Hi, here's the next bench product: a mini dry bath incubator with a lid. Small teaching and clinic labs keep asking for one. They run single 0.2 ml PCR tubes (no strips), at least 50 at a time, and our big dry baths are too bulky and too dear for them. Plan on about 3,000 a year. It should cost us no more than 80 euros to build, without the adapter.

It has to hold anything from 5 °C above the room up to 100 °C, within 1 °C once settled, and get from 20 to 100 °C in 15 minutes. People want temperature and time on show together, and they set both with gloves on. They want to see the tubes with the lid shut, with 20 mm of room above the tube holder for caps. The lid should open with one gloved finger, 7 N at most, stay open by itself and push shut with one hand. Keep it within 170 mm wide, 200 deep and 130 high when closed, and 1.2 kg. It runs from the 24 V, 72 W desktop adapter we already stock, which has a 5.5 x 2.5 barrel plug.

Labs are messy. Tubes get spilled, and the whole thing gets wiped with 70% ethanol, so nothing may reach the electronics. The part that holds the tubes must come out without opening the case, for washing or autoclaving at 121 °C. The panel and sides must stay comfortable to touch at 100 °C. If the control fails, the heat must cut off and stay off until somebody resets it on purpose. We'll certify to IEC 61010-1 and its part for heating equipment, 61010-2-010.

# The design

**What the brief comes down to**

Three demands pull against each other. The tube holder must come out, yet heat has to cross into it quickly. Liquid will get in around it, yet the heater and boards sit below. The lid must open at a touch on a unit light enough to be dragged about. Heat, spills and lid therefore set the layout.

**Getting heat into a block that comes out**

1. *A round aluminium block, 100 mm across and 17 high, with 58 wells.* The wells stand on a 10.5 mm grid, which leaves 4.4 mm between 6.1 mm tube mouths for gloved fingers. A rectangular block of 6 x 9 wells with similar margins needs about 95 x 64 mm, some 23% less area. It loses because its bay would need a seal with corners. A round one takes a standard O-ring in a turned groove.

2. *A separate hot plate under the block.* A heater fixed to the block would save the plate, but its wires would leave with the block. The 10 mm plate weighs about 0.2 kg and costs 0.2 x 896 x 80 = 14 kJ, or four minutes at 60 W. I accept that. Two dowels line the block up, two M2.5 screws clamp it, and an M5 hole in the middle takes a lifting rod.

3. *A 60 W foil heater.* Block and plate together are 0.53 kg: 0.53 x 896 x 80 = 38 kJ, or 10.6 minutes at 60 W before losses. The panel lead carries 0.15 A, which is 3.6 W more even if all of it is drawn at 24 V, so the 72 W adapter suffices, even with a foil 10% over its rating.

4. *Insulation below.* A silicone foam ring, squeezed from 5 to 3.7 mm by an aluminium clamp plate, holds the foil against the hot plate. The stack stands on three PPS-GF40 sleeves round M3 stainless screws. Each screw leaks about 16 W/mK x 7.1 mm² / 35 mm x 80 K = 0.26 W. Below the clamp plate are 27 mm of air down to the base, and just under 22 mm over the bare power board.

5. *A cut-out that stays out.* A manual-reset bimetal switch, 120 °C and 10 A, is screwed to the hot plate in series with the heater, so it doesn't depend on the controller. Its button is reached with a rod through a 5 mm hole in the base. A thermistor beside it gives the controller its reading.

**Keeping spills above the electronics**

6. *The hot plate is the floor of a sealed bay.* All its holes are blind. A 96 x 3 silicone O-ring in its edge meets the deck's skirt, squeezed from 3 to 2.4 mm. The block has 0.8 to 1 mm of air round it, and the bay is wiped when the block is out.

7. *The deck is its own ring, in PBT-GF30.* Moulding it with the shell would save a tool, but would put PC-ABS against a seal on a plate that can reach 120 °C. As a separate ring it also holds down the latch. Its collar sheds liquid onto the shell's shoulder, and a 4 mm dam on the shell stands under that collar. Two hot-surface symbols, 7 mm high, are moulded on its top, one on each side of the latch. They have no colour of their own, so they stand 0.5 mm proud.

8. *An unbroken film over the panel.* Two four-digit displays show temperature and time. Five embossed 10 mm keys press tactile switches through the film. The facet slopes at 51.5° to face the user.

**A lid that opens at one touch**

9. *A sprung lid with a push tab.* A lid held by a plain snap would be pulled up at the front. At the 1.2 kg limit the unit itself tips over the rear edge of its feet at about 11.8 N x 63 / (63 + 66) = 5.8 N, so the snap would have to be very light, and a smooth dome gives little to grip. Here the tab slides an acetal latch back and a torsion spring lifts the lid.

10. *Latch forces.* A latch spring of 0.5 mm wire, at 1.1 N/mm, would ask for 5.2 N at the end of travel. That is half the unit's weight, and could slide it along a wet bench. With 0.4 mm wire and as many turns the rate is 0.43 N/mm. The spring is pressed 2 mm when fitted and 4.5 mm at the end of travel, giving 0.9 and 1.9 N. With friction the finger feels 1.1 to 2.2 N. The lid lifts against the tooth with only 16 N mm / 136 mm = 0.12 N, so 0.9 N is enough to push a clean latch home.

11. *Lid balance.* The dome, about 50 g with its centre 71 mm from the hinge, pulls shut with 35 N mm. The spring, wound 105° at 28 N mm per radian, gives about 51 N mm, so the lid rises gently. Past about 70° its own weight helps it back. Two lobes on the knuckles rub on rubber pads to slow it, and from about 80° it takes a push of up to 0.15 N to bring it to the 100° stop.

12. *A clear polycarbonate dome, 2 mm thick.* Acrylic softens too close to 100 °C. The dome leaves about 23 mm above the outermost tubes.

**How each piece is made at 3,000 a year**

- Shell (PC-ABS V0), deck, lid, latch and posts: injection moulded. The shell needs side cores, and its four panel pilots are drilled, because they lie square to the slope.
- Block and hot plate: 6061-T6, turned from bar, drilled and milled, then anodised.
- Base: 1.2 mm galvanised steel, laser cut with one bend. This saves a large mould, and the upturned back carries socket and switch.
- Clamp plate and panel spacer: laser cut. Foam: cut with a rule die. Overlay: embossed film. Both circuit boards: FR4, with their parts soldered on.
- Springs coiled or bent from stainless wire; hinge pin turned and hardened.
- Bought: heater, thermistor, cut-out, displays, key switches, socket, rocker switch, O-ring, dowels, screws, standoffs, pads and feet.

**Order of assembly**

1. Fit standoffs, feet, power board, socket and rocker switch to the base.
2. Press the dowels into the hot plate. Add O-ring, heater, cut-out, thermistor, foam, clamp plate and posts.
3. Plug in the heater and sensor leads, set the stack on the base and start the three long screws. Screw on the block.
4. Lay latch and spring in the shell's pocket, then screw the deck over them from below.
5. Fit the panel board behind the facet, then spacer and overlay in front.
6. Fit the rubber pads and lid spring. Hold the lid open, where the spring is nearly slack, and press in the pin.
7. Plug in the panel lead, lower the shell over the greased O-ring and screw it to the base. Tighten the long screws last, once the O-ring has centred the plate.
8. Calibrate against a probe in a well.

**Check against the brief**

- At least 50 single 0.2 ml tubes: met, 58.
- 5 °C above the room to 100 °C, within 1 °C: to be tested. The thermistor reads the plate, not the tubes, so this rests on calibration.
- 20 to 100 °C in 15 minutes: to be tested; I estimate thirteen with losses.
- Temperature and time shown together: met. Setting with gloves: to be tested.
- Tubes visible, 20 mm above the block: met, about 23 mm at the outer tubes and 21 mm at the block's edge.
- Opening at 7 N or less: met by calculation, 2.2 N at the end of travel. That is about a fifth of the unit's weight. Whether the feet hold when wet, and whether the spring still pushes the latch home with dried spills in its slide, has to be tried.
- Lid stays open: to be tested. The pads could stop it anywhere from 80 to 100°, hard or grippy ones soonest. To reach the stop unaided, it needs less than their present 0.6 mm squeeze.
- One-handed closing: to be tested. I estimate 2.6 N, but 1.7 to 4.4 N depending on friction. If let go before the click, the lid rises again.
- Size: met, 153 x 178 x 114 mm. Mass: met, 1.04 kg.
- 24 V, 72 W adapter and its plug: met, about 64 W at most with a foil at its rated 60 W.
- Spills and ethanol: to be tested. The lid has no gasket; protection lies in the bay, collar and film.
- Block out without opening the case, washed or autoclaved: met, with two screws and a lifting rod, which is an accessory. Bleach attacks it.
- Panel and sides comfortable: to be tested. The deck beside the block will run hot. Hands must reach past it to a block at 100 °C, so it carries the hot-surface symbol, and its outer collar must be measured along with the sides.
- Heat cuts off and stays off: provided by the cut-out; to be tested with the IEC 61010 work.
- 80 euros: not costed. The laser-cut base, turned round parts, standard O-ring and bought displays serve it.

design.py (build123d, millimetres) builds the pieces and their assembly, and ends with product, the parts list, where each made piece names the folder of its shop programs. Its other words: bodies: what moves as one, the first standing still; joins: how the copies of a body hold; joints: a tree, each at 0 in the pose drawn; after: joints that move first; holds_by: the pair that keeps a setting, or hand, or load; stops: copies that meet at the end of a range; followers: pushed along until they touch; springs: their two ends; order: each copy with the way it comes from, and how far; show: about six seconds of the product at work; along: threaded on before the wire is fixed; pushed: stays until it is moved on; bends: pressed aside as the other moves; yearly: how many are made in a year; spec: the ratings, loads, sizes and flows of such a product; turn: leaves its place by turning; harnesses: wires and cables with their ends, holds and runs, cut to length. Part 1 of 2:

FILE: design.py
import functools
import math

from build123d import *


# Shell. Each row of the skin: half width, length in front of the block's axis, height, tilt
WALL = 2.5
RIM_Z, FLANGE_Z, COLLAR_Z, COLLAR_R = 6, 57.5, 64, 65.5
COLLAR_RELIEF = 0.35  # degrees that the collar's rear half falls, so that the lid can't bind by the hinge
NOSE_ANGLE = 55  # where the nose's arc meets the flanks
SKIN = [(76.5, 98, RIM_Z, 0), (72, 93, 44.5, 3), (70, 90.5, 49.5, 1.5), (64.5, 61.5, 57, 1)]
ROOM = [(74.1, 95.6, RIM_Z - 1, 0), (69.6, 90.6, 43.7, 3), (67.9, 88.5, 47.6, 1.5), (62.5, 59.5, FLANGE_Z - WALL, 0)]
SEAM = Plane(Location((0, 0, 55.5), (0.8, 0, 0)))  # where the deck's collar comes down on the shoulder
SEAM_GAP = 0.2
FLANGE_BORE, DAM_R, DAM_T, DAM_Z = 53.3, 63.3, 1.5, 61.5  # the dam stands under the collar, centres it and keeps liquid out
TAIL_W, TAIL_Y, TAIL_DRAFT = 78.5, 78.5, 3  # the flat back under the hinge, at the rim
PORT_W, PORT_Z = 56, 33
PILLARS = [(x, y) for x in (-41, 41) for y in (-41, 41)]
PILOT, CLEAR = 2.3, 3.4  # for 2.9 mm tapping screws

# Panel: x across the facet, y up its slope
SLOPE = 51.5
PANEL = Plane(Location((0, -78.3, 38.3), (SLOPE, 0, 0)))
OVERLAY = [(0, -38.2, 34), (34.4, -5, 3), (33, 13, 2.5), (0, 20.8, 118), (-33, 13, 2.5), (-34.4, -5, 3)]  # corners and their radii
FILM, SPACER_T = 0.254, 0.25  # the overlay and the adhesive sheet under it
ROW_Y, KEY_X, START_Y = 6, 23, -16.7
DISPLAYS = [(0, ROW_Y), (0, -ROW_Y)]
KEYS = [(0, START_Y), (-KEY_X, ROW_Y), (KEY_X, ROW_Y), (-KEY_X, -ROW_Y), (KEY_X, -ROW_Y)]
KEY_D = 10
KEY_ROOM = 11.2  # in which the film flexes
PILLOW_H, KEY_PLAY, KEY_H, KEY_TRAVEL = 0.3, 0.25, 7, 0.25
OPENINGS = [((0, 0), 31.2, 23), *((at, 5, 5) for at in KEYS)]  # place, width and height of the holes in the facet
SIGHT = (28.6, 7.8)
DISPLAY, DIGIT_PITCH = (30.2, 10, 6), 7.5
DISPLAY_PINS = [((k - 2.5) * 2.54 * side, -3.81 * side) for side in (1, -1) for k in range(6)]  # pins 1 to 12
PCB = 1.6
PANEL_DEPTH = KEY_H + KEY_PLAY - PILLOW_H  # from the facet to the board
PANEL_BOARD = [(-15, -24, 2), (15, -24, 2), (34.5, -7, 2), (34.5, 13, 2), (-34.5, 13, 2), (-34.5, -7, 2)]
PANEL_SCREWS = [(-31, 0), (31, 0), (-9, -20.5), (9, -20.5)]
PANEL_PILOT, PANEL_PILOT_DEPTH = 1.75, 5.1

# Lid and hinge
DOME_R, DOME_Z, LID_WALL = 68, 46, 2
BLISTER_ANGLE, BLISTER_W, BLISTER_H = -46, 6.6, 14.5
HINGE_Y, HINGE_Z, LID_OPEN = 71, 61.2, 100
LID_AJAR = 2  # the lid springs up so far while the tab is still held in; its catch is then clear of the tooth
PIN_D, PIN_L, PIN_TIP, PIN_TAPER = 2.5, 72, 1.3, 1.5
PIN_HOLES = {1: 2.55, -1: 2.45}  # it slides through the right lug until its knurl bites there, and its tip in the left one
KNUCKLES, KNUCKLE_T, KNUCKLE_R = (-22.5, -7.5, 7.5, 22.5), 3, 3.3
LUG_X, LUG_Y, LUG_Z = 24.4, 65, 65  # inner face, front and top of the shell's lugs
CAM_R, CAM_THROW = 2.2, 1.8  # lobes on the inner knuckles, which rub on rubber pads over the second half of the swing
BRAKE_D, BRAKE_H, BRAKE_SQUEEZE = 6, 3, 0.6
BRAKES = [(x, HINGE_Y, HINGE_Z - CAM_R - CAM_THROW + BRAKE_SQUEEZE - BRAKE_H) for x in KNUCKLES[1:3]]
CATCH_W, CATCH_TIP_W, CATCH_Z = 23, 13.5, 58.1
EYE_W, EYE_Z = 10.4, (59.7, 62.9)
COIL_WIRE, COIL_R, COIL_PITCH, COIL_LEG = 0.8, 2.1, 0.9, 4.8
COIL_DROP, COIL_RISE = 14, 3.5  # slopes of the legs that bear on shell and lid
COIL_SWEEP = 10.5 * 360 - COIL_DROP - COIL_RISE

# Latch: it slides back when its tab is pushed in. Its own origin is the foot of its face
LATCH_AT = Vector(0, -62.4, 55.6)
LATCH_W, LATCH_H, LATCH_T, LATCH_KNEE, LATCH_LEAN = 15.8, 11.9, 1.8, 7.8, 1.1
TAB_L, TAB_T = 10.4, 2
LATCH_TRAVEL, SLIDE_PLAY = 2.5, 0.1
TOOTH_W, TOOTH_L, TOOTH_H, TOOTH_Z = 8.2, 2.85, 3.6, EYE_Z[0] + 0.15 - LATCH_AT.Z
SPRING_D, SPRING_WIRE, SPRING_Z, SPRING_L, SPRING_FREE = 6, 0.4, 3.1, 6, 8
SEAT_Y = LATCH_AT.Y + LATCH_T + SPRING_L
RUNNER_X, RUNNER_Y, RUNNER_T = (5, 10.4), (1, LATCH_T + SPRING_L - LATCH_TRAVEL), FLANGE_Z - SLIDE_PLAY - LATCH_AT.Z

# Deck and block
DECK_Z, DECK_BORE, DECK_R, DECK_WALL = 69, 51, 62.5, 2
SKIRT_Z, SEAL_BORE, SEAL_LEAD = 41, 50.7, 2.5
SIGN_R, SIGN_TURN, SIGN_H = 55.3, 25, 0.5  # hot-surface symbols on the deck, one on each side of the latch
DECK_SCREWS = [(58 * math.cos(a), 58 * math.sin(a)) for a in map(math.radians, (90, 210, 330))]
BLOCK_D, BLOCK_Z, BLOCK_TURN, EDGE = 100, 68, 45, 0.4
BLOCK_H = 17
WELL_PITCH, WELL_D, WELL_CONE, WELL_LEAD = 10.5, 6.1, 17, 0.5  # the cone of a 0.2 ml PCR tube
WELL_TIP, WELL_DEPTH = 3, 12.5
CONE_DEPTH = (WELL_D - WELL_TIP) / 2 / math.tan(math.radians(WELL_CONE / 2))
WELL_ROWS = [4, 4, 3, 3, 1]  # wells on each side of the middle one, from the middle row outward
WELLS = [(i * WELL_PITCH, j * WELL_PITCH) for j in range(-4, 5) for i in range(-WELL_ROWS[abs(j)], WELL_ROWS[abs(j)] + 1) if i or abs(j) not in (0, 3)]
BLOCK_SCREWS = [(0, -35.5), (0, 35.5)]
BLOCK_DOWELS, DOWEL_D, DOWEL_L, DOWEL_DEPTH = [(-37, 0), (37, 0)], 3, 8, 5
DOWEL_SEAT, DOWEL_HOLE, DOWEL_ROOM = 2.98, 3.3, 4  # pressed into the plate, free in the block
PLATE_SCREWS, PLATE_DOWELS = ([tuple(Vector(at).rotate(Axis.Z, BLOCK_TURN))[:2] for at in places] for places in (BLOCK_SCREWS, BLOCK_DOWELS))
BLOCK_SINK, BLOCK_SINK_H, LIFT_THREAD, LIFT_DEPTH = 5.2, 13, 5, 9

# Heater stack
PLATE_H, HEATER_T, PAD_T, PAD_SQUEEZE, CLAMP_T = 10, 1.5, 5, 1.3, 1.5
PLATE_Z = BLOCK_Z - BLOCK_H - PLATE_H
CLAMP_Z = PLATE_Z - HEATER_T - PAD_T + PAD_SQUEEZE - CLAMP_T
TAP_DEPTH, CORE_DEPTH = 6.8, 7.7  # the plate is the floor of the block's bay, so all its holes are blind
SEAL_D, SEAL_CORD, GROOVE_D, GROOVE_W = 96, 3, 96.6, 4  # the O-ring round the plate, squeezed by 20% in the deck's skirt
HEATER_D, HEATER_BORE = 94, 40
POSTS = [(38 * math.cos(a), 38 * math.sin(a)) for a in map(math.radians, (0, 120, 240))]
POST_D, POST_HOLE = 7, 8
CUT_OUT_SCREWS, SENSOR_AT, HEATER_LEADS = [(-12, 0), (12, 0)], (0, -15), (0, 16)

# Base and power board
BASE_T, BASE_GAP, BASE_BEND = 1.2, 0.6, 1.2
FLOOR_Z = RIM_Z + BASE_T
BACK = Plane(Location((0, TAIL_Y - WALL - BASE_GAP - 0.3, RIM_Z), (TAIL_DRAFT - 90, 0, 180)))  # outer face of the upturned back: y runs up it
BACK_W, BACK_H, BEND_ANGLE = 62, 30, 90 + TAIL_DRAFT
BEND_RUN = (BASE_BEND + BASE_T) * math.tan(math.radians(BEND_ANGLE / 2))
BEND_Y = BACK.origin.Y - BEND_RUN
SOCKET_AT, SWITCH_AT = (17, 15), (-11, 15)
FEET = [(-42, -55), (42, -55), (-28, 58), (28, 58)]
VENTS = [(x, y) for x in range(-12, 13, 6) for y in (-68, 28)] + [(side * x, 0) for side in (-1, 1) for x in (54, 60, 66)]
TIE_AT, RESET_HOLE = (-28, -50), 5
POWER_BOARD, POWER_AT, STANDOFF_H = (40, 58), (-43, 0), 5
POWER_SCREWS = [(x, y) for x in (-16, 16) for y in (-25, 25)]

# Rocker switch, from its data sheet
SWITCH_L = 21  # rim length, in front of the panel
SWITCH_W = 15  # rim width
SWITCH_RIM = 2  # rim thickness
SWITCH_CUT_L = 19.2  # cut-out length
SWITCH_CUT_W = 13  # cut-out width
SWITCH_PANEL_MIN = 0.8  # thinnest panel
SWITCH_PANEL_MAX = 2.5  # thickest panel
SWITCH_DEPTH = 12.5  # body depth behind the panel's front, without the tabs
SWITCH_TILT = 10  # tilt of the rocker to either side
SWITCH_TAB_W = 4.8  # width of the push-on tabs
SWITCH_TAB_L = 7.5  # length of the tabs
SWITCH_TABS = [[0, 0], [7, 0]]  # tabs' places, x and y
SWITCH_FORCE = 3  # push on the rocker's end, N

# Its click: a sprung plunger in the rocker's stem rides over the middle tab and tips the contact blade on it
SWITCH_FLOOR, BLADE_REST, SWITCH_TAB_T, STEM_D, STEM_L = -11.3, 0.3, 0.8, 4, 8
CRADLE_W, CRADLE_H, BLADE_ARM, BLADE_T, BLADE_WAIST, BLADE_TILT = 5.6, 4.8, 4.7, 0.4, 3.2, 8
BLADE_Z = SWITCH_FLOOR + BLADE_REST + (CRADLE_W / 2 + BLADE_T) * math.sin(math.radians(BLADE_TILT))
BLADE_DEPTH = (SWITCH_RIM / 2 - BLADE_Z) * math.cos(math.radians(BLADE_TILT)) - BLADE_T  # from the rocker's pivot, square to the cradle's floor
PLUNGER_D, PLUNGER_L, PLUNGER_LIFT = 2.4, 6.8, 0.6
PLUNGER_REACH = (BLADE_DEPTH - PLUNGER_D / 2) / math.cos(math.radians(SWITCH_TILT + BLADE_TILT)) + PLUNGER_D / 2
CLICK_D, CLICK_WIRE, CLICK_L, CLICK_FREE, CLICK_RATE = 2.3, 0.3, 5, 7, 1.5  # the plunger's spring

UP = (Align.CENTER, Align.CENTER, Align.MIN)
DOWN = (Align.CENTER, Align.CENTER, Align.MAX)


def level(z):
    return Plane.XY.offset(z)


def rounded(corners):
    """A face from corners (x, y, radius)."""
    with BuildSketch() as face:
        with BuildLine():
            FilletPolyline([c[:2] for c in corners], radius=[c[2] for c in corners], close=True)
        make_face()
    return face.sketch


def turned(*profile):
    """A body of revolution about z from points (r, z)."""
    with BuildPart() as body:
        with BuildSketch(Plane.XZ):
            Polygon(*profile, align=None)
        revolve(axis=Axis.Z)
    return body.part


def drafted(plane, width, length, height, radius=0, draft=1):
    """A block that narrows as it rises from the plane."""
    with BuildPart() as block:
        with BuildSketch(plane):
            RectangleRounded(width, length, radius) if radius else Rectangle(width, length)
        extrude(amount=height, taper=draft)
    return block.part


def egg(half, front):
    """The plan: a half circle behind, two flanks and a nose in front, all tangent."""
    sin, cos = math.sin(math.radians(NOSE_ANGLE)), math.cos(math.radians(NOSE_ANGLE))
    step = (front - half) / (sin + cos - 1)
    flank = half + step * sin
    x, y = (flank - step) * sin, -flank * cos
    back = Edge.make_three_point_arc((half, 0), (0, half), (-half, 0))
    left = Edge.make_tangent_arc((-half, 0), (0, -1), (-x, y))
    right = Edge.make_tangent_arc((half, 0), (0, -1), (x, y))
    return Wire([back, left, Edge.make_three_point_arc((-x, y), (0, -front), (x, y)), right])


def hull(rows):
    return Solid.make_loft([Location((0, 0, z), (tilt, 0, 0)) * egg(half, front) for half, front, z, tilt in rows], ruled=True)


def tail(inset, bottom, top):
    """The flat-backed body under the hinge."""
    inset += (bottom - RIM_Z) * math.tan(math.radians(TAIL_DRAFT))
    return drafted(Plane((0, TAIL_Y - 15, bottom)), TAIL_W - 2 * inset, 30 - 2 * inset, top - bottom, 6.5 - inset, TAIL_DRAFT)


def lugs(inset, bottom):
    """The two hinge lugs, which carry on the tail's corners."""
    with BuildPart() as pair:
        add(tail(inset, bottom, LUG_Z - 0.7 * inset))
        add(drafted(Plane((LUG_X + 10, LUG_Y + 10, bottom)), 20 - 2 * inset, 20 - 2 * inset, 20), mode=Mode.INTERSECT)
        mirror(about=Plane.YZ)
    return pair.part


@functools.cache
def shell_skin():
    with BuildPart() as skin:
        add(hull(SKIN))
        fillet([e for e in skin.edges() if 35 < e.bounding_box().min.Z < 53 and e.length > 30], 3)
        split(bisect_by=PANEL, keep=Keep.BOTTOM)
        fillet(skin.faces().filter_by(PANEL)[0].edges(), 4)
    return skin.part


def inside(grow=0):
    """The room in the shell, without its bosses; if grown, it ends within the wall."""
    wall = WALL - grow
    ceiling = FLANGE_Z - wall
    with BuildPart() as room:
        add(hull([(half + grow, front + grow, z + 0.8 * grow, tilt) for half, front, z, tilt in ROOM]))
        split(bisect_by=SEAM.offset(-wall), keep=Keep.BOTTOM)
        add(turned((0, 50), (DAM_R - wall + 0.5, 50), (DAM_R - wall, ceiling), (0, ceiling)))
        split(bisect_by=PANEL.offset(-wall), keep=Keep.BOTTOM)
        add(tail(wall, RIM_Z - 1, ceiling))
        add(lugs(wall, ceiling - 1))
    return room.part


def latch_pocket():
    """The runners' bed, whose ends stop them, the tab's way out, and a gutter that drains it all onto the shoulder."""
    floor, front = LATCH_AT.Z - SLIDE_PLAY, LATCH_AT.Y + RUNNER_Y[0]
    with BuildPart() as pocket:
        add(drafted(Plane((0, (front + SEAT_Y) / 2, floor)), 2 * RUNNER_X[1] + 0.4, SEAT_Y - front, 8, draft=-0.6))
        add(drafted(Plane((0, LATCH_AT.Y, floor)), LATCH_W + 0.6, 8, 8, draft=-0.6))
        add(drafted(Plane((0, LATCH_AT.Y, FLANGE_Z)), 2 * RUNNER_X[1] + 0.8, 8, 8, draft=-0.6))
        add(drafted(Plane(Location((0, SEAT_Y, floor - 0.5), (3, 0, 0)) * Pos(0, -7.5)), 2 * RUNNER_X[0], 14, 2, draft=-5))
    return pocket.part


def brake_wells():
    with BuildPart() as wells:
        with Locations(BRAKES):
            Cone(BRAKE_D / 2 + 0.1, BRAKE_D / 2 + 0.2, BRAKE_H, align=UP)
    return wells.part


def pillar_cores():
    with BuildPart() as cores:
        with Locations(PILLARS):
            add(turned((0, 18), (1.75, 18), (2.3, FLANGE_Z + 1), (0, FLANGE_Z + 1)))
    return cores.part


def flange_bore():
    return turned((0, 52), (FLANGE_BORE, 52), (FLANGE_BORE + 0.12, COLLAR_Z), (0, COLLAR_Z))


def pin_hole(side):
    return Solid.make_cylinder(PIN_HOLES[side] / 2, 100, Plane((side * LUG_X, HINGE_Y, HINGE_Z), z_dir=(side, 0, 0)))


def port():
    return drafted(Plane((0, TAIL_Y, RIM_Z - 1)), PORT_W, 16, PORT_Z - RIM_Z, draft=3)


def funnel(width, height, radius, low, high, draft=1):
    """A boss square to the facet, whose upper side stands upright so that the mould draws."""
    rise = (high - low) * math.tan(math.radians(SLOPE + draft))
    with BuildPart() as body:
        with BuildSketch(level(low)):
            RectangleRounded(width, height, radius)
        with BuildSketch(Plane((0, rise / 2, high))):
            RectangleRounded(width + 0.3, height + rise, radius)
        loft(ruled=True)
    return body.part


def shell_moulding():
    with BuildPart() as room:
        add(inside())
        with Locations(PILLARS):
            add(turned((0, FLOOR_Z), (3.3, FLOOR_Z), (4, FLANGE_Z), (0, FLANGE_Z)), mode=Mode.SUBTRACT)
        add(drafted(Plane((0, -59, LATCH_AT.Z - 2.8)), CATCH_W + 2, 20, 4, draft=-1), mode=Mode.SUBTRACT)  # floor of the latch's pocket
        with Locations(BRAKES):
            add(turned((0, -1.8), (4.8, -1.8), (5, 2), (0, 2)), mode=Mode.SUBTRACT)
        with Locations(PANEL), Locations(PANEL_SCREWS):
            add(funnel(4.4, 4.4, 2, -PANEL_DEPTH, -WALL + 0.1), mode=Mode.SUBTRACT)
    with BuildPart() as shell:
        add(shell_skin())
        split(bisect_by=SEAM, keep=Keep.BOTTOM)
        add(turned((0, 53), (DAM_R + 0.1, 53), (DAM_R, DAM_Z), (DAM_R - DAM_T, DAM_Z), (DAM_R - DAM_T - 0.1, FLANGE_Z), (0, FLANGE_Z)))
        add(tail(0, RIM_Z, FLANGE_Z))
        add(lugs(0, FLANGE_Z))
        fillet(shell.faces().sort_by(Axis.Z)[-2:].edges(), 0.8)
        add(drafted(Plane((0, SEAT_Y + 1, FLANGE_Z)), 2 * SPRING_D, 4, 5))  # seat of the latch spring
        add(drafted(Plane((0, HINGE_Y, FLANGE_Z)), 6, 4, 1.6))  # saddle that holds the lid spring in line for the pin
        with Locations(AT_HINGE):
            Cylinder(COIL_R + COIL_WIRE / 2 + 0.2, 8, mode=Mode.SUBTRACT)
        add(room.part, mode=Mode.SUBTRACT)
        with BuildSketch(level(LUG_Z)):
            with Locations((-LUG_X - 8, HINGE_Y + 2.5), (LUG_X + 8, HINGE_Y + 2.5)):
                SlotOverall(4.5, 1.2)
        extrude(amount=-0.6, mode=Mode.SUBTRACT)
        add([flange_bore(), latch_pocket(), brake_wells(), pillar_cores(), port(), *map(pin_hole, PIN_HOLES)], mode=Mode.SUBTRACT)
        with Locations(level(FLOOR_Z)), Locations(PILLARS):
            Cone(PILOT / 2 + 0.05, PILOT / 2 - 0.05, 11, align=UP, mode=Mode.SUBTRACT)
        with Locations(level(FLANGE_Z)), Locations(DECK_SCREWS):
            Hole(CLEAR / 2, 4)
        with BuildSketch(PANEL):
            offset(rounded(OVERLAY), 0.2)
        extrude(amount=-SPACER_T, mode=Mode.SUBTRACT)
        with BuildSketch(PANEL):
            for at, width, height in OPENINGS:
                with Locations(at):
                    RectangleRounded(width, height, 0.5)
        extrude(amount=-WALL, mode=Mode.SUBTRACT)
    return shell.part


def make_shell():
    with BuildPart() as shell:
        add(shell_moulding())
        with Locations(PANEL.offset(-PANEL_DEPTH)), Locations(PANEL_SCREWS):
            Cylinder(PANEL_PILOT / 2, PANEL_PILOT_DEPTH, align=UP, mode=Mode.SUBTRACT)
    return shell.part


def latch_notch():
    """Room for the latch, and in the collar for the lid's catch."""
    with BuildPart() as notch:
        add(drafted(Plane((0, LATCH_AT.Y, 53)), LATCH_W + 0.1, 10, 20, draft=-3))
        add(drafted(Plane((0, LATCH_AT.Y - 4.6, 53)), CATCH_W - 0.4, 10, 20, draft=-3))
    return notch.part


def over_tail():
    return drafted(Plane((0, HINGE_Y, 50)), TAIL_W - 4.2, 50, FLANGE_Z + SEAM_GAP - 50, draft=TAIL_DRAFT)


def hot_sign():
    """The hot-surface symbol, three waves over a bar in a triangle; its foot is sunk into the deck."""
    with BuildPart() as sign:
        with BuildSketch(level(DECK_Z - 0.2)):
            Polygon((-4.04, -3.5), (4.04, -3.5), (0, 3.5), align=None)
            Polygon((-3.17, -3), (3.17, -3), (0, 2.5), align=None, mode=Mode.SUBTRACT)
            with Locations((0, -2.4)):
                Rectangle(3.2, 0.4)
            with Locations((-0.9, -1.9), (0, -1.9), (0.9, -1.9)):
                Polygon((-0.2, 0), (0.2, 0), (0.35, 0.55), (0.05, 1.15), (0.2, 1.7), (-0.2, 1.7), (-0.35, 1.15), (-0.05, 0.55), align=None)
        extrude(amount=SIGN_H + 0.2)
    return sign.part


def make_deck():
    """Collar, ledge and deck are one skin, which sheds what runs down the lid; the skirt is the wall of the block's bay."""
    under, ledge, skirt = DECK_Z - DECK_WALL, COLLAR_Z - DECK_WALL, DECK_BORE + DECK_WALL
    with BuildPart() as channel:
        add(turned((skirt - 0.3, SKIRT_Z), (DAM_R + 0.45, SKIRT_Z), (DAM_R + 0.25, ledge), (DECK_R - 1.8, ledge), (DECK_R - 1.9, COLLAR_Z), (DECK_R - 3, under), (skirt, under)))
        with Locations(level(FLANGE_Z)), Locations(DECK_SCREWS):
            Cone(3.1, 3.3, 12, align=UP, mode=Mode.SUBTRACT)
        for side in (-1, 1):  # cheeks of the notch, which hold the latch's runners down
            add(drafted(Plane((side * (RUNNER_X[1] - 1.4), LATCH_AT.Y, FLANGE_Z)), 2.6, 15, 12, draft=-0.6), mode=Mode.SUBTRACT)
    with BuildPart() as deck:
        add(turned((DECK_R - 1, 53), (COLLAR_R + 0.2, 53), (COLLAR_R, COLLAR_Z), (DECK_R - 1, COLLAR_Z)))
        split(bisect_by=SEAM.offset(SEAM_GAP))
        split(bisect_by=Plane(Location((0, 0, COLLAR_Z), (-COLLAR_RELIEF, 0, 0))), keep=Keep.BOTTOM)
        add(over_tail(), mode=Mode.SUBTRACT)
        with BuildSketch(Plane.XZ) as section:
            Polygon((SEAL_BORE, SKIRT_Z + SEAL_LEAD), (SEAL_BORE + 0.9, SKIRT_Z), (DECK_R, SKIRT_Z), (DECK_R + 0.6, ledge), (DECK_R - 1.5, DECK_Z), (DECK_BORE, DECK_Z), align=None)
            inner, outer = section.vertices().group_by(Axis.Y)[-1].sort_by(Axis.X)
            fillet(outer, 2.5)
            fillet(section.vertices().sort_by_distance(inner)[0], 0.5)
        revolve(axis=Axis.Z)
        add([channel.part, latch_notch()], mode=Mode.SUBTRACT)
        with Locations(level(FLANGE_Z)), Locations(DECK_SCREWS):
            Cone(PILOT / 2 + 0.05, PILOT / 2 - 0.05, 9, align=UP, mode=Mode.SUBTRACT)
        with Locations([Rotation(0, 0, turn) * Pos(0, -SIGN_R) for turn in (-SIGN_TURN, SIGN_TURN)]):
            add(hot_sign())
    return deck.part


def make_latch():
    half = LATCH_W / 2
    with BuildPart() as latch:
        with BuildSketch(Plane.YZ):
            add(rounded([(LATCH_T, 0, 0), (LATCH_T, LATCH_KNEE, 0), (LATCH_T + LATCH_LEAN, LATCH_H, 0), (LATCH_LEAN, LATCH_H - 0.05, 0.9), (0, LATCH_KNEE, 0),
                         (0, TAB_T, 0), (-TAB_L - 1, TAB_T - 0.12, 0), (-TAB_L - 1, 0.12, 0)]))
        extrude(amount=LATCH_W, both=True)
        with BuildSketch():
            add(rounded([(-half, 4, 0), (0.25 - half, -TAB_L, 4), (half - 0.25, -TAB_L, 4), (half, 4, 0)]))
        extrude(amount=20, both=True, mode=Mode.INTERSECT)
        fillet([e for e in latch.edges() if e.center().Y < -2.5 and e.length > 3 and e.center().Z > TAB_T / 2], 0.6)
        with BuildSketch(Plane.YZ):  # the tooth: flat below, a ramp above
            add(rounded([(0, TOOTH_Z, 0), (0, TOOTH_Z + TOOTH_H, 0), (-TOOTH_L, TOOTH_Z + 0.5, 0.25), (-TOOTH_L, TOOTH_Z + 0.05, 0.25)]))
        extrude(amount=TOOTH_W / 2, both=True)
        for side in (-1, 1):
            with Locations((side * sum(RUNNER_X) / 2, sum(RUNNER_Y) / 2)):
                Box(RUNNER_X[1] - RUNNER_X[0], RUNNER_Y[1] - RUNNER_Y[0], RUNNER_T, align=UP)
        with Locations(Location((0, LATCH_T, SPRING_Z), (-90, 0, 0))):
            add(turned((1.2, 0), (2.4, 0), (2.2, 2.5), (1.3, 2.5)))  # peg for the spring
    return latch.part


def blister(width, height):
    with BuildPart() as column:
        with BuildSketch(level(COLLAR_Z)):
            with PolarLocations(COLLAR_R - 6.5, 1, BLISTER_ANGLE):
                SlotOverall(width + 7.4, width)
        extrude(amount=height, taper=1)
        fillet(column.edges().group_by(Axis.Z)[-1], 0.4 * width)
    return column.part


def make_lid():
    rim = math.sqrt(DOME_R**2 - (COLLAR_Z - DOME_Z) ** 2)
    hinge = Location((0, HINGE_Y, HINGE_Z))
    opened = hinge * Rotation(LID_OPEN, 0, 0)
    heel = Plane(opened * Location((0, 0, FLANGE_Z - HINGE_Z)))  # the face that lands on the shell when the lid is open
    with BuildPart() as knuckles:
        with BuildSketch(Plane.YZ):
            Polygon((HINGE_Y - KNUCKLE_R, HINGE_Z), (HINGE_Y + KNUCKLE_R, HINGE_Z), (HINGE_Y + 3.2, COLLAR_Z), (HINGE_Y + 3.2, 67.5), (56, 72), (56, COLLAR_Z), (HINGE_Y - 3.8, COLLAR_Z), align=None)
            with Locations((HINGE_Y, HINGE_Z)):
                Circle(KNUCKLE_R)
        extrude(amount=30, both=True)
        with BuildSketch(Plane.XZ):
            with Locations([(x, COLLAR_Z) for x in KNUCKLES]):
                Polygon((-KNUCKLE_T / 2, 0), (-KNUCKLE_T / 2 + 0.15, -9), (KNUCKLE_T / 2 - 0.15, -9), (KNUCKLE_T / 2, 0), (KNUCKLE_T / 2 - 0.15, 9), (-KNUCKLE_T / 2 + 0.15, 9), align=None)
        extrude(amount=-80, mode=Mode.INTERSECT)
        add(drafted(Plane((0, HINGE_Y - 5, COLLAR_Z)), 2 * KNUCKLES[-1], 20, LID_WALL + 0.2))
        split(bisect_by=heel)
        with Locations(opened), Locations([(x, 0, -CAM_THROW) for x in KNUCKLES[1:3]]):
            Cylinder(CAM_R, KNUCKLE_T - 0.2, rotation=(0, 90, 0))
        with Locations(hinge):
            Cylinder(PIN_D / 2 + 0.1, 60, rotation=(0, 90, 0), mode=Mode.SUBTRACT)
    with BuildPart() as catch:
        add(turned((rim - 1.2, CATCH_Z), (rim - 0.2, CATCH_Z), (rim, COLLAR_Z), (rim - 2.1, COLLAR_Z), (rim - 2.05, EYE_Z[0])))  # its bar slopes, so the tooth throws off a lid that is not shut
        with BuildSketch(Plane.XZ):
            Polygon((-CATCH_TIP_W / 2, CATCH_Z), (CATCH_TIP_W / 2, CATCH_Z), (CATCH_W / 2, COLLAR_Z), (-CATCH_W / 2, COLLAR_Z), align=None)
            with Locations((0, sum(EYE_Z) / 2)):
                Rectangle(EYE_W, EYE_Z[1] - EYE_Z[0], mode=Mode.SUBTRACT)
        extrude(amount=80, mode=Mode.INTERSECT)
    with BuildPart() as lid:
        with Locations((0, 0, DOME_Z)):
            Sphere(DOME_R, rotation=(0, 0, 135))
        split(bisect_by=level(COLLAR_Z))
        add([knuckles.part, blister(BLISTER_W, BLISTER_H)])
        with Locations((0, 0, DOME_Z)):
            Sphere(DOME_R - LID_WALL, rotation=(0, 0, 135), mode=Mode.SUBTRACT)
        add(blister(BLISTER_W - 3.2, BLISTER_H - 1.6), mode=Mode.SUBTRACT)
        add(catch.part)
    return lid.part


def make_hinge_pin():
    end, r = PIN_L / 2, PIN_D / 2
    return turned((0, -end), (PIN_TIP / 2, -end), (r, PIN_TAPER - end), (r, end - 0.5), (r - 0.3, end), (0, end))


def make_lid_spring():
    """Wound about z; both legs point to -y."""
    with BuildPart() as spring:
        with BuildLine() as wire:
            coil = Helix(COIL_PITCH, COIL_PITCH * COIL_SWEEP / 360, COIL_R)
            first = Line((COIL_R, -COIL_LEG), coil @ 0)
            Line(coil @ 1, coil @ 1 + Vector(0, COIL_LEG).rotate(Axis.Z, COIL_SWEEP))
        with BuildSketch(first ^ 0):
            Circle(COIL_WIRE / 2)
        sweep(path=wire.wire(), is_frenet=True)
    return spring.part


def make_latch_spring():
    return turned((SPRING_D / 2 - SPRING_WIRE, 0), (SPRING_D / 2, 0), (SPRING_D / 2, SPRING_L), (SPRING_D / 2 - SPRING_WIRE, SPRING_L))


def well_radius(depth):
    return WELL_D / 2 - depth * math.tan(math.radians(WELL_CONE / 2))


def disc(height):
    r = BLOCK_D / 2
    return turned((0, -height), (r - EDGE, -height), (r, EDGE - height), (r, -EDGE), (r - EDGE, 0), (0, 0))


def blind_hole(d, depth, core, core_depth):
    """Tapped or reamed to d, in a deeper hole with a drill's point."""
    return turned((0, 0), (d / 2, 0), (d / 2, -depth), (core / 2, -depth), (core / 2, -core_depth), (0, -core_depth - 0.18 * core))


def make_block():
    tip, r = WELL_TIP / 2, DOWEL_HOLE / 2
    with BuildPart() as block:
        add(disc(BLOCK_H))
        with Locations(WELLS):
            add(turned((0, 0), (well_radius(WELL_LEAD) + WELL_LEAD, 0), (well_radius(WELL_LEAD), -WELL_LEAD), (tip, -CONE_DEPTH), (tip, -WELL_DEPTH), (0, -WELL_DEPTH - 0.55)), mode=Mode.SUBTRACT)
        with Locations(BLOCK_SCREWS):
            CounterBoreHole(1.45, BLOCK_SINK / 2, BLOCK_SINK_H, BLOCK_H)
        add(blind_hole(LIFT_THREAD, LIFT_DEPTH, 4.2, WELL_DEPTH), mode=Mode.SUBTRACT)  # M5 for a lifting rod, an accessory
        with Locations(level(-BLOCK_H)), Locations(BLOCK_DOWELS):
            add(turned((0, 0), (r + EDGE, 0), (r, EDGE), (r, DOWEL_ROOM), (0, DOWEL_ROOM + 0.6)), mode=Mode.SUBTRACT)
    return block.part


def make_hot_plate():
    with BuildPart() as plate:
        add(disc(PLATE_H))
        with BuildSketch(level(-PLATE_H / 2)):
            Circle(BLOCK_D)
            Circle(GROOVE_D / 2, mode=Mode.SUBTRACT)
        extrude(amount=GROOVE_W / 2, both=True, mode=Mode.SUBTRACT)
        with Locations(PLATE_SCREWS):
            add(blind_hole(2.5, TAP_DEPTH, 2.05, CORE_DEPTH), mode=Mode.SUBTRACT)  # M2.5
        with Locations(PLATE_DOWELS):
            add(blind_hole(DOWEL_SEAT, DOWEL_DEPTH, 2.8, DOWEL_DEPTH + 1), mode=Mode.SUBTRACT)
        with Locations([Pos(x, y, -PLATE_H) * FLIP for x, y in [*POSTS, *CUT_OUT_SCREWS, SENSOR_AT]]):
            add(blind_hole(3, TAP_DEPTH, 2.5, CORE_DEPTH), mode=Mode.SUBTRACT)  # M3
    return plate.part


def ring(thickness):
    """The outline that heater, pad and clamp plate share."""
    with BuildPart() as sheet:
        with BuildSketch():
            Circle(HEATER_D / 2)
            Circle(HEATER_BORE / 2, mode=Mode.SUBTRACT)
            with Locations(POSTS):
                Circle(POST_HOLE / 2, mode=Mode.SUBTRACT)
        extrude(amount=thickness)
    return sheet.part


def make_heater():
    with BuildPart() as heater:
        add(ring(HEATER_T))
        with Locations((*HEATER_LEADS, HEATER_T)):
            Box(10, 9, HEATER_T, align=DOWN)
            Box(9, 4, 4, align=DOWN)  # the leads' patch
    return heater.part


def make_insulation_pad():
    return ring(PAD_T)


def make_clamp_plate():
    return ring(CLAMP_T)


def make_post():
    """A sleeve on the screw from base to hot plate. Its collar carries the clamp plate and sets the pad's squeeze."""
    r, collar, top = POST_D / 2, CLAMP_Z - FLOOR_Z, PLATE_Z - FLOOR_Z
    return turned((CLEAR / 2 + 0.1, 0), (r - 0.3, 0), (r, collar - 2), (r + 2.4, collar - 2), (r + 2.5, collar), (r, collar), (r - 0.1, top), (CLEAR / 2 + 0.1, top), (CLEAR / 2 - 0.06, top / 2))


def base_plan():
    """The base's floor, up to where its bend begins."""
    half, front = SKIN[0][:2]
    inset = WALL + BASE_GAP
    with BuildSketch() as plan:
        add(Face(egg(half - inset, front - inset)))
        with Locations((0, BEND_Y)):
            Rectangle(BACK_W, 20, align=(Align.CENTER, Align.MAX))
            Rectangle(BACK_W, 20, align=(Align.CENTER, Align.MIN), mode=Mode.SUBTRACT)
        with Locations(PILLARS + POSTS):
            Circle(CLEAR / 2, mode=Mode.SUBTRACT)
        with Locations(POWER_AT), Locations(POWER_SCREWS):
            Circle(2.1, mode=Mode.SUBTRACT)
        Circle(RESET_HOLE / 2, mode=Mode.SUBTRACT)  # a rod reaches the cut-out's button
        with Locations(VENTS):
            SlotOverall(24, 3, rotation=90, mode=Mode.SUBTRACT)
        with Locations(TIE_AT), GridLocations(6, 0, 2, 1):
            SlotOverall(5, 2, rotation=90, mode=Mode.SUBTRACT)
    return plan.sketch


def back_plan():
    """The upturned back, from where the bend ends."""
    with BuildSketch() as plan:
        add(rounded([(-BACK_W / 2, BEND_RUN, 0), (BACK_W / 2, BEND_RUN, 0), (BACK_W / 2, BACK_H, 2), (-BACK_W / 2, BACK_H, 2)]))
        with BuildSketch(mode=Mode.SUBTRACT):
            with Locations(SOCKET_AT):
                Circle(6.1)
                Rectangle(13, 11.2, mode=Mode.INTERSECT)
        with Locations(SWITCH_AT):
            Rectangle(SWITCH_CUT_L, SWITCH_CUT_W, mode=Mode.SUBTRACT)
    return plan.sketch


def make_base():
    with BuildPart() as base:
        with BuildSketch(level(RIM_Z)):
            add(base_plan())
        extrude(amount=BASE_T)
        with BuildSketch(Plane.XZ.offset(-BEND_Y)):
            with Locations((0, RIM_Z + BASE_T / 2)):
                Rectangle(BACK_W, BASE_T)
        revolve(axis=Axis((0, BEND_Y, FLOOR_Z + BASE_BEND), (1, 0, 0)), revolution_arc=BEND_ANGLE)
        with BuildSketch(BACK):
            add(back_plan())
        extrude(amount=-BASE_T)
    return base.part


def pillow(skin=0):
    """The embossing of a key: its underside, or with skin its top."""
    r = KEY_D / 2 - 0.1 + 0.4 * skin
    return turned((0, skin), (r, skin), (r - 0.4, PILLOW_H + skin), (0, PILLOW_H + skin))


def make_overlay():
    """One unbroken clear film. The ink on its back, which hides all but the displays, is left off."""
    with BuildPart() as overlay:
        with BuildSketch():
            add(rounded(OVERLAY))
        extrude(amount=FILM)
        with Locations(KEYS):
            add(pillow(FILM))
            add(pillow(), mode=Mode.SUBTRACT)
    return overlay.part


def make_spacer():
    """Adhesive on both faces; it leaves the film bare over the displays and free at the keys."""
    with BuildPart() as spacer:
        with BuildSketch():
            add(rounded(OVERLAY))
            with Locations(DISPLAYS):
                RectangleRounded(*SIGHT, 0.6, mode=Mode.SUBTRACT)
            with Locations(KEYS):
                Circle(KEY_ROOM / 2, mode=Mode.SUBTRACT)
        extrude(amount=SPACER_T)
    return spacer.part


def make_panel_board():
    with BuildPart() as board:
        with BuildSketch():
            add(rounded(PANEL_BOARD))
            with Locations(PANEL_SCREWS):
                Circle(1.25, mode=Mode.SUBTRACT)
            with Locations(DISPLAYS), Locations(DISPLAY_PINS):
                Circle(0.4, mode=Mode.SUBTRACT)
        extrude(amount=PCB)
    return board.part


def make_power_board():
    with BuildPart() as board:
        with BuildSketch():
            RectangleRounded(*POWER_BOARD, 2)
            with Locations(POWER_SCREWS):
                Circle(1.6, mode=Mode.SUBTRACT)
        extrude(amount=PCB)
    return board.part


# Bought parts
@functools.cache
def make_display_segments():
    with BuildPart() as segments:
        with BuildSketch(level(DISPLAY[2])):
            with GridLocations(DIGIT_PITCH, 0, 4, 1):
                with Locations((-0.5, -3), (0, 0), (0.5, 3)):
                    Rectangle(2.4, 0.7)
                with Locations((-2, -1.5), (1.5, -1.5), (-1.5, 1.5), (2, 1.5)):
                    Rectangle(2.4, 0.7, rotation=80)
                with Locations((2.5, -3)):
                    Circle(0.4)
            with Locations((-0.25, -1.4), (0.25, 1.4)):
                Circle(0.4)
        extrude(amount=-0.5)
    return segments.part


def make_display():
    with BuildPart() as display:
        Box(*DISPLAY, align=UP)
        add(make_display_segments(), mode=Mode.SUBTRACT)
        with Locations(DISPLAY_PINS):
            Cylinder(0.25, 3, align=DOWN)
    return display.part


def make_key_switch():
    with BuildPart() as body:
        Box(6, 6, 3.5, align=UP)
        with GridLocations(7.4, 4.5, 2, 2):
            Box(1.6, 0.7, 0.3, align=UP)
        with Locations((0, 0, 3.5)):
            Hole(1.85, 1.3)
    return body.part


def make_key_button():
    return turned((0, 2.7), (1.75, 2.7), (1.75, KEY_H - 0.15), (1.6, KEY_H), (0, KEY_H))


def make_cut_out():
    """Half-inch snap disc switch that stays open until its button is pressed; its cap's sensing face lies on z = 0, on a film of thermal paste."""
    return turned((0, 0.6), (7, 0.6), (7, 4.5), (7.5, 4.5), (7.5, 11), (2.5, 11), (2.5, 14), (1.5, 14), (1.5, 18), (0, 18))


def make_cut_out_cap():
    return turned((0, 0), (8.5, 0), (8.5, 1.5), (7.4, 1.5), (7.4, 4.5), (7, 4.5), (7, 0.6), (0, 0.6))


def make_cut_out_bracket():
    with BuildPart() as bracket:
        with BuildSketch(Plane.XZ):
            Polygon((0, 1.5), (8.6, 1.5), (8.8, 0.1), (16, 0.1), (16, 0.7), (9.25, 0.7), (9.05, 2.1), (0, 2.1), align=None)
            mirror(about=Plane.YZ)
        extrude(amount=15, both=True)
        with BuildSketch():
            Circle(10.1)
            SlotCenterToCenter(24, 8)
            make_hull()
            Circle(7.6, mode=Mode.SUBTRACT)
            with Locations(CUT_OUT_SCREWS):
                Circle(CLEAR / 2, mode=Mode.SUBTRACT)
        extrude(amount=5, mode=Mode.INTERSECT)
    return bracket.part


def make_cut_out_tabs():
    with BuildPart() as tabs:
        with BuildSketch(Plane.XZ):
            Polygon((3, 11), (6.4, 11), (6.4, 20), (5.6, 20), (5.6, 11.8), (3, 11.8), align=None)
            mirror(about=Plane.YZ)
        extrude(amount=6.3 / 2, both=True)
    return tabs.part


def make_thermistor():
    with BuildPart() as sensor:
        with BuildSketch():
            RegularPolygon(3, 6, major_radius=False)
        extrude(amount=5)
        Cylinder(1.5, 6, align=DOWN)
    return sensor.part


def make_dc_socket():
    with BuildPart() as socket:
        Cylinder(6, 14, align=DOWN)
        Box(12, 11, 28, mode=Mode.INTERSECT)
        Cylinder(6.9, 2, align=UP)
        with Locations((0, 0, 2)):
            Hole(3.15, 10)  # for a 5.5 x 2.5 barrel plug
    return socket.part


def make_dc_socket_contacts():
    with BuildPart() as contacts:
        with Locations((0, 0, -8)):
            Cylinder(1.225, 9, align=UP)
        with Locations((0, 0, -14), (0, -4, -14), (0, 4, -14)):
            Box(2.2, 0.4, 4.5, align=DOWN)
    return contacts.part


def make_dc_socket_nut():
    with BuildPart() as nut:
        with BuildSketch(level(-2)):
            RegularPolygon(7, 6, major_radius=False, rotation=30)
            Circle(6, mode=Mode.SUBTRACT)
        extrude(amount=-4.3)
    return nut.part


def tab_heads():
    """The tabs' inner ends: a knife edge between two ears, on which the blade rocks, and the fixed contact over the blade's arm."""
    half, outer = SWITCH_TAB_T / 2, SWITCH_TABS[1][0]
    x, z, _ = Vector(0, BLADE_Z) + Vector(BLADE_ARM, CRADLE_H).rotate(Axis.Z, BLADE_TILT)
    with BuildPart() as heads:
        with BuildSketch(Plane.XZ):
            Polygon((-half, SWITCH_FLOOR), (half, SWITCH_FLOOR), (0, BLADE_Z), align=None)
            Polygon((outer - half, SWITCH_FLOOR), (outer + half, SWITCH_FLOOR), (outer + half, z + SWITCH_TAB_T), (x - half, z + SWITCH_TAB_T), (x - half, z), (outer - half, z), align=None)
        extrude(amount=SWITCH_TAB_W / 2, both=True)
        with BuildSketch(level(SWITCH_FLOOR)):
            Rectangle(SWITCH_TAB_T, SWITCH_TAB_W)
            Rectangle(SWITCH_TAB_T, BLADE_WAIST + 0.2, mode=Mode.SUBTRACT)
        extrude(amount=1.8)
    return heads.part


def make_switch_housing():
    with BuildPart() as housing:
        with Locations((0, 0, SWITCH_RIM / 2)):
            Box(SWITCH_L, SWITCH_W, SWITCH_RIM)
        fillet(housing.edges().filter_by(Axis.Z), 1)
        chamfer(housing.faces().sort_by(Axis.Z)[-1].edges(), 0.5)
        with Locations((0, 0, -SWITCH_DEPTH / 2)):
            Box(SWITCH_CUT_L - 0.3, SWITCH_CUT_W - 0.3, SWITCH_DEPTH)
        with BuildSketch(Plane.XZ):  # snap wedges at both ends; their slopes take every panel thickness
            end = SWITCH_CUT_L / 2 - 0.2
            Polygon((end, -SWITCH_PANEL_MIN), (end + 0.75, -SWITCH_PANEL_MAX - 0.4), (end, -SWITCH_DEPTH * 0.65), align=None)
            mirror(about=Plane.YZ)
        extrude(amount=SWITCH_CUT_W * 0.22, both=True)
        with Locations((0, 0, SWITCH_FLOOR)):  # well for the rocker and the blade
            Box(SWITCH_CUT_L - 2.3, SWITCH_CUT_W - 1.7, SWITCH_L, align=(Align.CENTER, Align.CENTER, Align.MIN), mode=Mode.SUBTRACT)
        with Locations(Location((0, 0, SWITCH_RIM / 2), (90, 0, 0))):
            Cylinder(0.65, SWITCH_CUT_W - 0.8, mode=Mode.SUBTRACT)  # the rocker's pivots snap in here
        with Locations(*[(x, y, -SWITCH_DEPTH - SWITCH_TAB_L / 2) for x, y in SWITCH_TABS]):
            Box(SWITCH_TAB_T, SWITCH_TAB_W, SWITCH_TAB_L)
        with Locations(*[Location((x, y, -SWITCH_DEPTH - SWITCH_TAB_L * 0.6), (0, 90, 0)) for x, y in SWITCH_TABS]):
            Cylinder(SWITCH_TAB_W / 7, 2, mode=Mode.SUBTRACT)
        add(tab_heads())
        with Locations((CRADLE_W / 2, 0, SWITCH_FLOOR)):
            Box(2, SWITCH_TAB_W, BLADE_REST, align=UP)  # the blade lies here when off
    return housing.part


def make_switch_rocker():
    r, slope = SWITCH_CUT_L / 2 - 1.3, math.tan(math.radians(SWITCH_TILT))
    top = SWITCH_RIM / 2 + 0.3  # height of the V's bottom above the pivot
    with BuildPart() as level:
        with BuildSketch(Plane.XZ):
            Circle(r)
            Polygon((0, top), (r, top + r * slope), (r, -2), (-r, -2), (-r, top + r * slope), align=None, mode=Mode.INTERSECT)
        extrude(amount=SWITCH_CUT_W / 2 - 1, both=True)
        with Locations(Location((0, 0, 0), (90, 0, 0))):
            Cylinder(0.6, SWITCH_CUT_W - 0.9)
        Cylinder(STEM_D / 2, STEM_L, align=DOWN)
        with Locations((0, 0, PLUNGER_L + CLICK_L - PLUNGER_REACH)):
            Cylinder(PLUNGER_D / 2 + 0.05, PLUNGER_REACH, align=DOWN, mode=Mode.SUBTRACT)
        with BuildSketch(Plane(Location((0.55 * r, 0, top + 0.55 * r * slope), (0, -SWITCH_TILT, 0)))):
            Rectangle(r * 0.4, 0.6)  # I: on
        extrude(amount=-0.2, mode=Mode.SUBTRACT)
        with BuildSketch(Plane(Location((-0.55 * r, 0, top + 0.55 * r * slope), (0, SWITCH_TILT, 0)))):
            Circle(r * 0.2)  # O: off
            Circle(r * 0.2 - 0.5, mode=Mode.SUBTRACT)
        extrude(amount=-0.2, mode=Mode.SUBTRACT)
    with BuildPart() as rocker:
        with Locations(Location((0, 0, SWITCH_RIM / 2), (0, -SWITCH_TILT, 0))):
            add(level.part)
    return rocker.part


def make_rocker_plunger():
    with BuildPart() as plunger:
        with Locations((0, 0, PLUNGER_D / 2)):
            Sphere(PLUNGER_D / 2)
            Cylinder(PLUNGER_D / 2, PLUNGER_L - PLUNGER_D / 2, align=UP)
    return plunger.part


def make_rocker_spring():
    return turned((CLICK_D / 2 - CLICK_WIRE, 0), (CLICK_D / 2, 0), (CLICK_D / 2, CLICK_L), (CLICK_D / 2 - CLICK_WIRE, CLICK_L))


def make_contact_blade():
    """A cradle with a contact arm. The stem meets its sides, and so carries over even a blade that sticks."""
    inner, outer = CRADLE_W / 2, CRADLE_W / 2 + BLADE_T
    with BuildPart() as blade:
        with BuildSketch(Plane.XZ):
            Polygon((-outer, 0), (outer, 0), (outer, CRADLE_H - BLADE_T), (BLADE_ARM, CRADLE_H - BLADE_T), (BLADE_ARM, CRADLE_H), (inner, CRADLE_H),
                    (inner, BLADE_T), (-inner, BLADE_T), (-inner, CRADLE_H), (-outer, CRADLE_H), align=None)
        extrude(amount=SWITCH_TAB_W / 2, both=True)
        with BuildSketch():  # notches for the middle tab's ears
            Rectangle(SWITCH_TAB_T + 0.2, SWITCH_TAB_W)
            Rectangle(SWITCH_TAB_T + 0.2, BLADE_WAIST, mode=Mode.SUBTRACT)
        extrude(amount=BLADE_T, mode=Mode.SUBTRACT)
    return blade.part


def make_tapping_screw(d, length):
    r, head = d / 2, 0.83 * d
    with BuildPart() as screw:
        add(turned((0, -length), (0.2 * r, -length), (r, 0.8 * d - length), (r, 0), (1.9 * r, 0), (1.9 * r, 0.55 * head), (1.25 * r, head), (0, head)))
        with Locations((0, 0, head)), PolarLocations(0, 2, 0, 180):
            Box(d, 0.2 * d, d, mode=Mode.SUBTRACT)
    return screw.part


def make_pan_screw():
    with BuildPart() as screw:
        add(turned((0, -6), (1.15, -6), (1.5, -5.6), (1.5, 0), (2.8, 0), (2.8, 1.1), (1.6, 2.4), (0, 2.4)))
        with Locations((0, 0, 2.4)), PolarLocations(0, 2, 0, 180):
            Box(2.8, 0.6, 2.8, mode=Mode.SUBTRACT)
    return screw.part


def make_cap_screw(d, length):
    r, head = d / 2, d - 0.25
    with BuildPart() as screw:
        add(turned((0, -length), (r - 0.3, -length), (r, 0.3 - length), (r, 0), (head, 0), (head, d), (0, d)))
        with BuildSketch(level(d)):
            RegularPolygon(r - 0.25, 6, major_radius=False)
        extrude(amount=-r, mode=Mode.SUBTRACT)
    return screw.part


def make_standoff():
    return turned((1.5, 0), (2.1, 0), (2.1, STANDOFF_H), (1.5, STANDOFF_H))


def make_bumper(d, height):
    return turned((0, -height), (0.42 * d, -height), (d / 2, 0), (0, 0))


def make_dowel():
    r = DOWEL_D / 2
    return turned((0, 0), (r - 0.3, 0), (r, 0.3), (r, DOWEL_L - 0.3), (r - 0.3, DOWEL_L), (0, DOWEL_L))


def make_seal():
    return Torus((SEAL_D + SEAL_CORD) / 2, SEAL_CORD / 2)

FLIP = Rotation(180, 0, 0)
ON_BLOCK = Location((0, 0, BLOCK_Z), BLOCK_TURN)
ON_PANEL_BOARD = PANEL.offset(-PANEL_DEPTH).location
UNDER_PANEL_BOARD = PANEL.offset(-PANEL_DEPTH - PCB).location
UNDER_PLATE = Pos(0, 0, PLATE_Z)
ON_STANDOFFS = Pos(*POWER_AT, RIM_Z + STANDOFF_H)
AT_SOCKET, AT_SWITCH = BACK.location * Pos(SOCKET_AT), BACK.location * Pos(SWITCH_AT)
AT_BLADE = AT_SWITCH * Location((0, 0, BLADE_Z), (0, BLADE_TILT, 0))
AT_PLUNGER = AT_SWITCH * Location((0, 0, SWITCH_RIM / 2), (0, -SWITCH_TILT, 0)) * Pos(0, 0, -PLUNGER_REACH)
AT_CLICK = AT_PLUNGER * Pos(0, 0, PLUNGER_L)
AT_HINGE = Location((0, HINGE_Y, HINGE_Z), (0, 90, 0))
AT_COIL = AT_HINGE * Location((0, 0, -COIL_PITCH * COIL_SWEEP / 720), COIL_DROP)
AT_SPRING = Location(LATCH_AT + (0, LATCH_T, SPRING_Z), (-90, 0, 0))

if __name__ == "__main__":
    screw, small_screw, pan_screw = make_tapping_screw(2.9, 9.5), make_tapping_screw(2.2, 6.5), make_pan_screw()
    assembly = Compound(children=[
        Location() * make_base(),  # Base-1
        *[Pos(x, y, RIM_Z) * make_bumper(12, RIM_Z) for x, y in FEET],  # Foot
        *[Pos(*POWER_AT, RIM_Z) * Pos(at) * make_standoff() for at in POWER_SCREWS],  # Standoff
        ON_STANDOFFS * make_power_board(),  # Power board-1
        *[ON_STANDOFFS * Pos(x, y, PCB) * pan_screw for x, y in POWER_SCREWS],  # Board screw
        AT_SOCKET * make_dc_socket(),  # DC socket-1
        AT_SOCKET * make_dc_socket_contacts(),  # DC socket contacts-1
        AT_SOCKET * Pos(0, 0, 2 - BASE_T) * make_dc_socket_nut(),  # DC socket nut-1
        AT_SWITCH * make_switch_housing(),  # Power switch-1
        AT_SWITCH * make_switch_rocker(),  # Power rocker-1
        AT_PLUNGER * make_rocker_plunger(),  # Rocker plunger-1
        AT_CLICK * make_rocker_spring(),  # Rocker spring-1
        AT_BLADE * make_contact_blade(),  # Contact blade-1
        Pos(0, 0, PLATE_Z + PLATE_H) * make_hot_plate(),  # Hot plate-1
        *[UNDER_PLATE * Pos(x, y, PLATE_H - DOWEL_DEPTH) * make_dowel() for x, y in PLATE_DOWELS],  # Dowel
        UNDER_PLATE * Pos(0, 0, PLATE_H / 2) * make_seal(),  # O-ring-1
        Pos(0, 0, PLATE_Z - HEATER_T) * make_heater(),  # Heater-1
        Pos(0, 0, PLATE_Z - HEATER_T - PAD_T) * make_insulation_pad(),  # Insulation pad-1
        Pos(0, 0, CLAMP_Z) * make_clamp_plate(),  # Clamp plate-1
        UNDER_PLATE * FLIP * make_cut_out(),  # Thermal cut-out-1
        UNDER_PLATE * FLIP * make_cut_out_cap(),  # Cut-out cap-1
        UNDER_PLATE * FLIP * make_cut_out_bracket(),  # Cut-out bracket-1
        UNDER_PLATE * FLIP * make_cut_out_tabs(),  # Cut-out tabs-1
        *[UNDER_PLATE * Pos(x, y, -0.7) * FLIP * pan_screw for x, y in CUT_OUT_SCREWS],  # Cut-out screw
        UNDER_PLATE * Pos(SENSOR_AT) * FLIP * make_thermistor(),  # Thermistor-1
        *[Pos(x, y, FLOOR_Z) * make_post() for x, y in POSTS],  # Post
        *[Pos(x, y, RIM_Z) * FLIP * make_cap_screw(3, 40) for x, y in POSTS],  # Post screw
        Location() * make_shell(),  # Shell-1
        *[Pos(x, y, RIM_Z) * FLIP * screw for x, y in PILLARS],  # Shell screw
        Location() * make_deck(),  # Deck-1
        *[Pos(x, y, FLANGE_Z - WALL) * FLIP * screw for x, y in DECK_SCREWS],  # Deck screw
        Pos(LATCH_AT) * make_latch(),  # Latch-1
        AT_SPRING * make_latch_spring(),  # Latch spring-1
        UNDER_PANEL_BOARD * make_panel_board(),  # Panel board-1
        *[UNDER_PANEL_BOARD * Pos(at) * FLIP * small_screw for at in PANEL_SCREWS],  # Panel screw
        *[ON_PANEL_BOARD * Pos(at) * make_display() for at in DISPLAYS],  # LED display
        *[ON_PANEL_BOARD * Pos(at) * make_display_segments() for at in DISPLAYS],  # Display digits
        *[ON_PANEL_BOARD * Pos(at) * make_key_switch() for at in KEYS],  # Key switch
        *[ON_PANEL_BOARD * Pos(at) * make_key_button() for at in KEYS],  # Key button
        PANEL.offset(-SPACER_T).location * make_spacer(),  # Spacer-1
        PANEL.location * make_overlay(),  # Overlay-1
        Location() * make_lid(),  # Lid-1
        AT_HINGE * make_hinge_pin(),  # Hinge pin-1
        AT_COIL * make_lid_spring(),  # Lid spring-1
        *[Pos(at) * FLIP * make_bumper(BRAKE_D, BRAKE_H) for at in BRAKES],  # Lid bumper
        ON_BLOCK * make_block(),  # Block-1
        *[ON_BLOCK * Pos(x, y, -BLOCK_SINK_H) * make_cap_screw(2.5, 10) for x, y in BLOCK_SCREWS],  # Block screw
    ])


def copies(name, count):
    return [f"{name}-{k + 1}" for k in range(count)]


def point(place, *at):
    return list((place * Pos(at)).position)


def made(folder, material, finish, **more):
    return {"folder": folder, "material": material, "finish": finish, **more}


def unit(name, material, finish, grams, **more):
    return {"bought": name, "material": material, "finish": finish, "grams": grams, **more}


def thread(male, d, pitch, start, end, x=0, y=0):
    return {"male": male, "d": d, "pitch": pitch, "from": [x, y, start], "to": [x, y, end]}


def step(put, way, travel):
    return {"put": put, "from": list(way), "travel": travel}


def act(name, grip, at, by, curve, source="worked", **what):
    return {"act": name, **what, "from": curve[0][0], "to": curve[-1][0], "grip": grip, "at": at, "hold": "Base-1", "by": by, "curve": curve, "source": source}


ABOVE, BELOW, FRONT, BEHIND, INWARD = [0, 0, 1], [0, 0, -1], PANEL.z_dir, -PANEL.z_dir, list(-BACK.z_dir)
VOLTS, WATTS = 24, 60
AMPS = WATTS / VOLTS
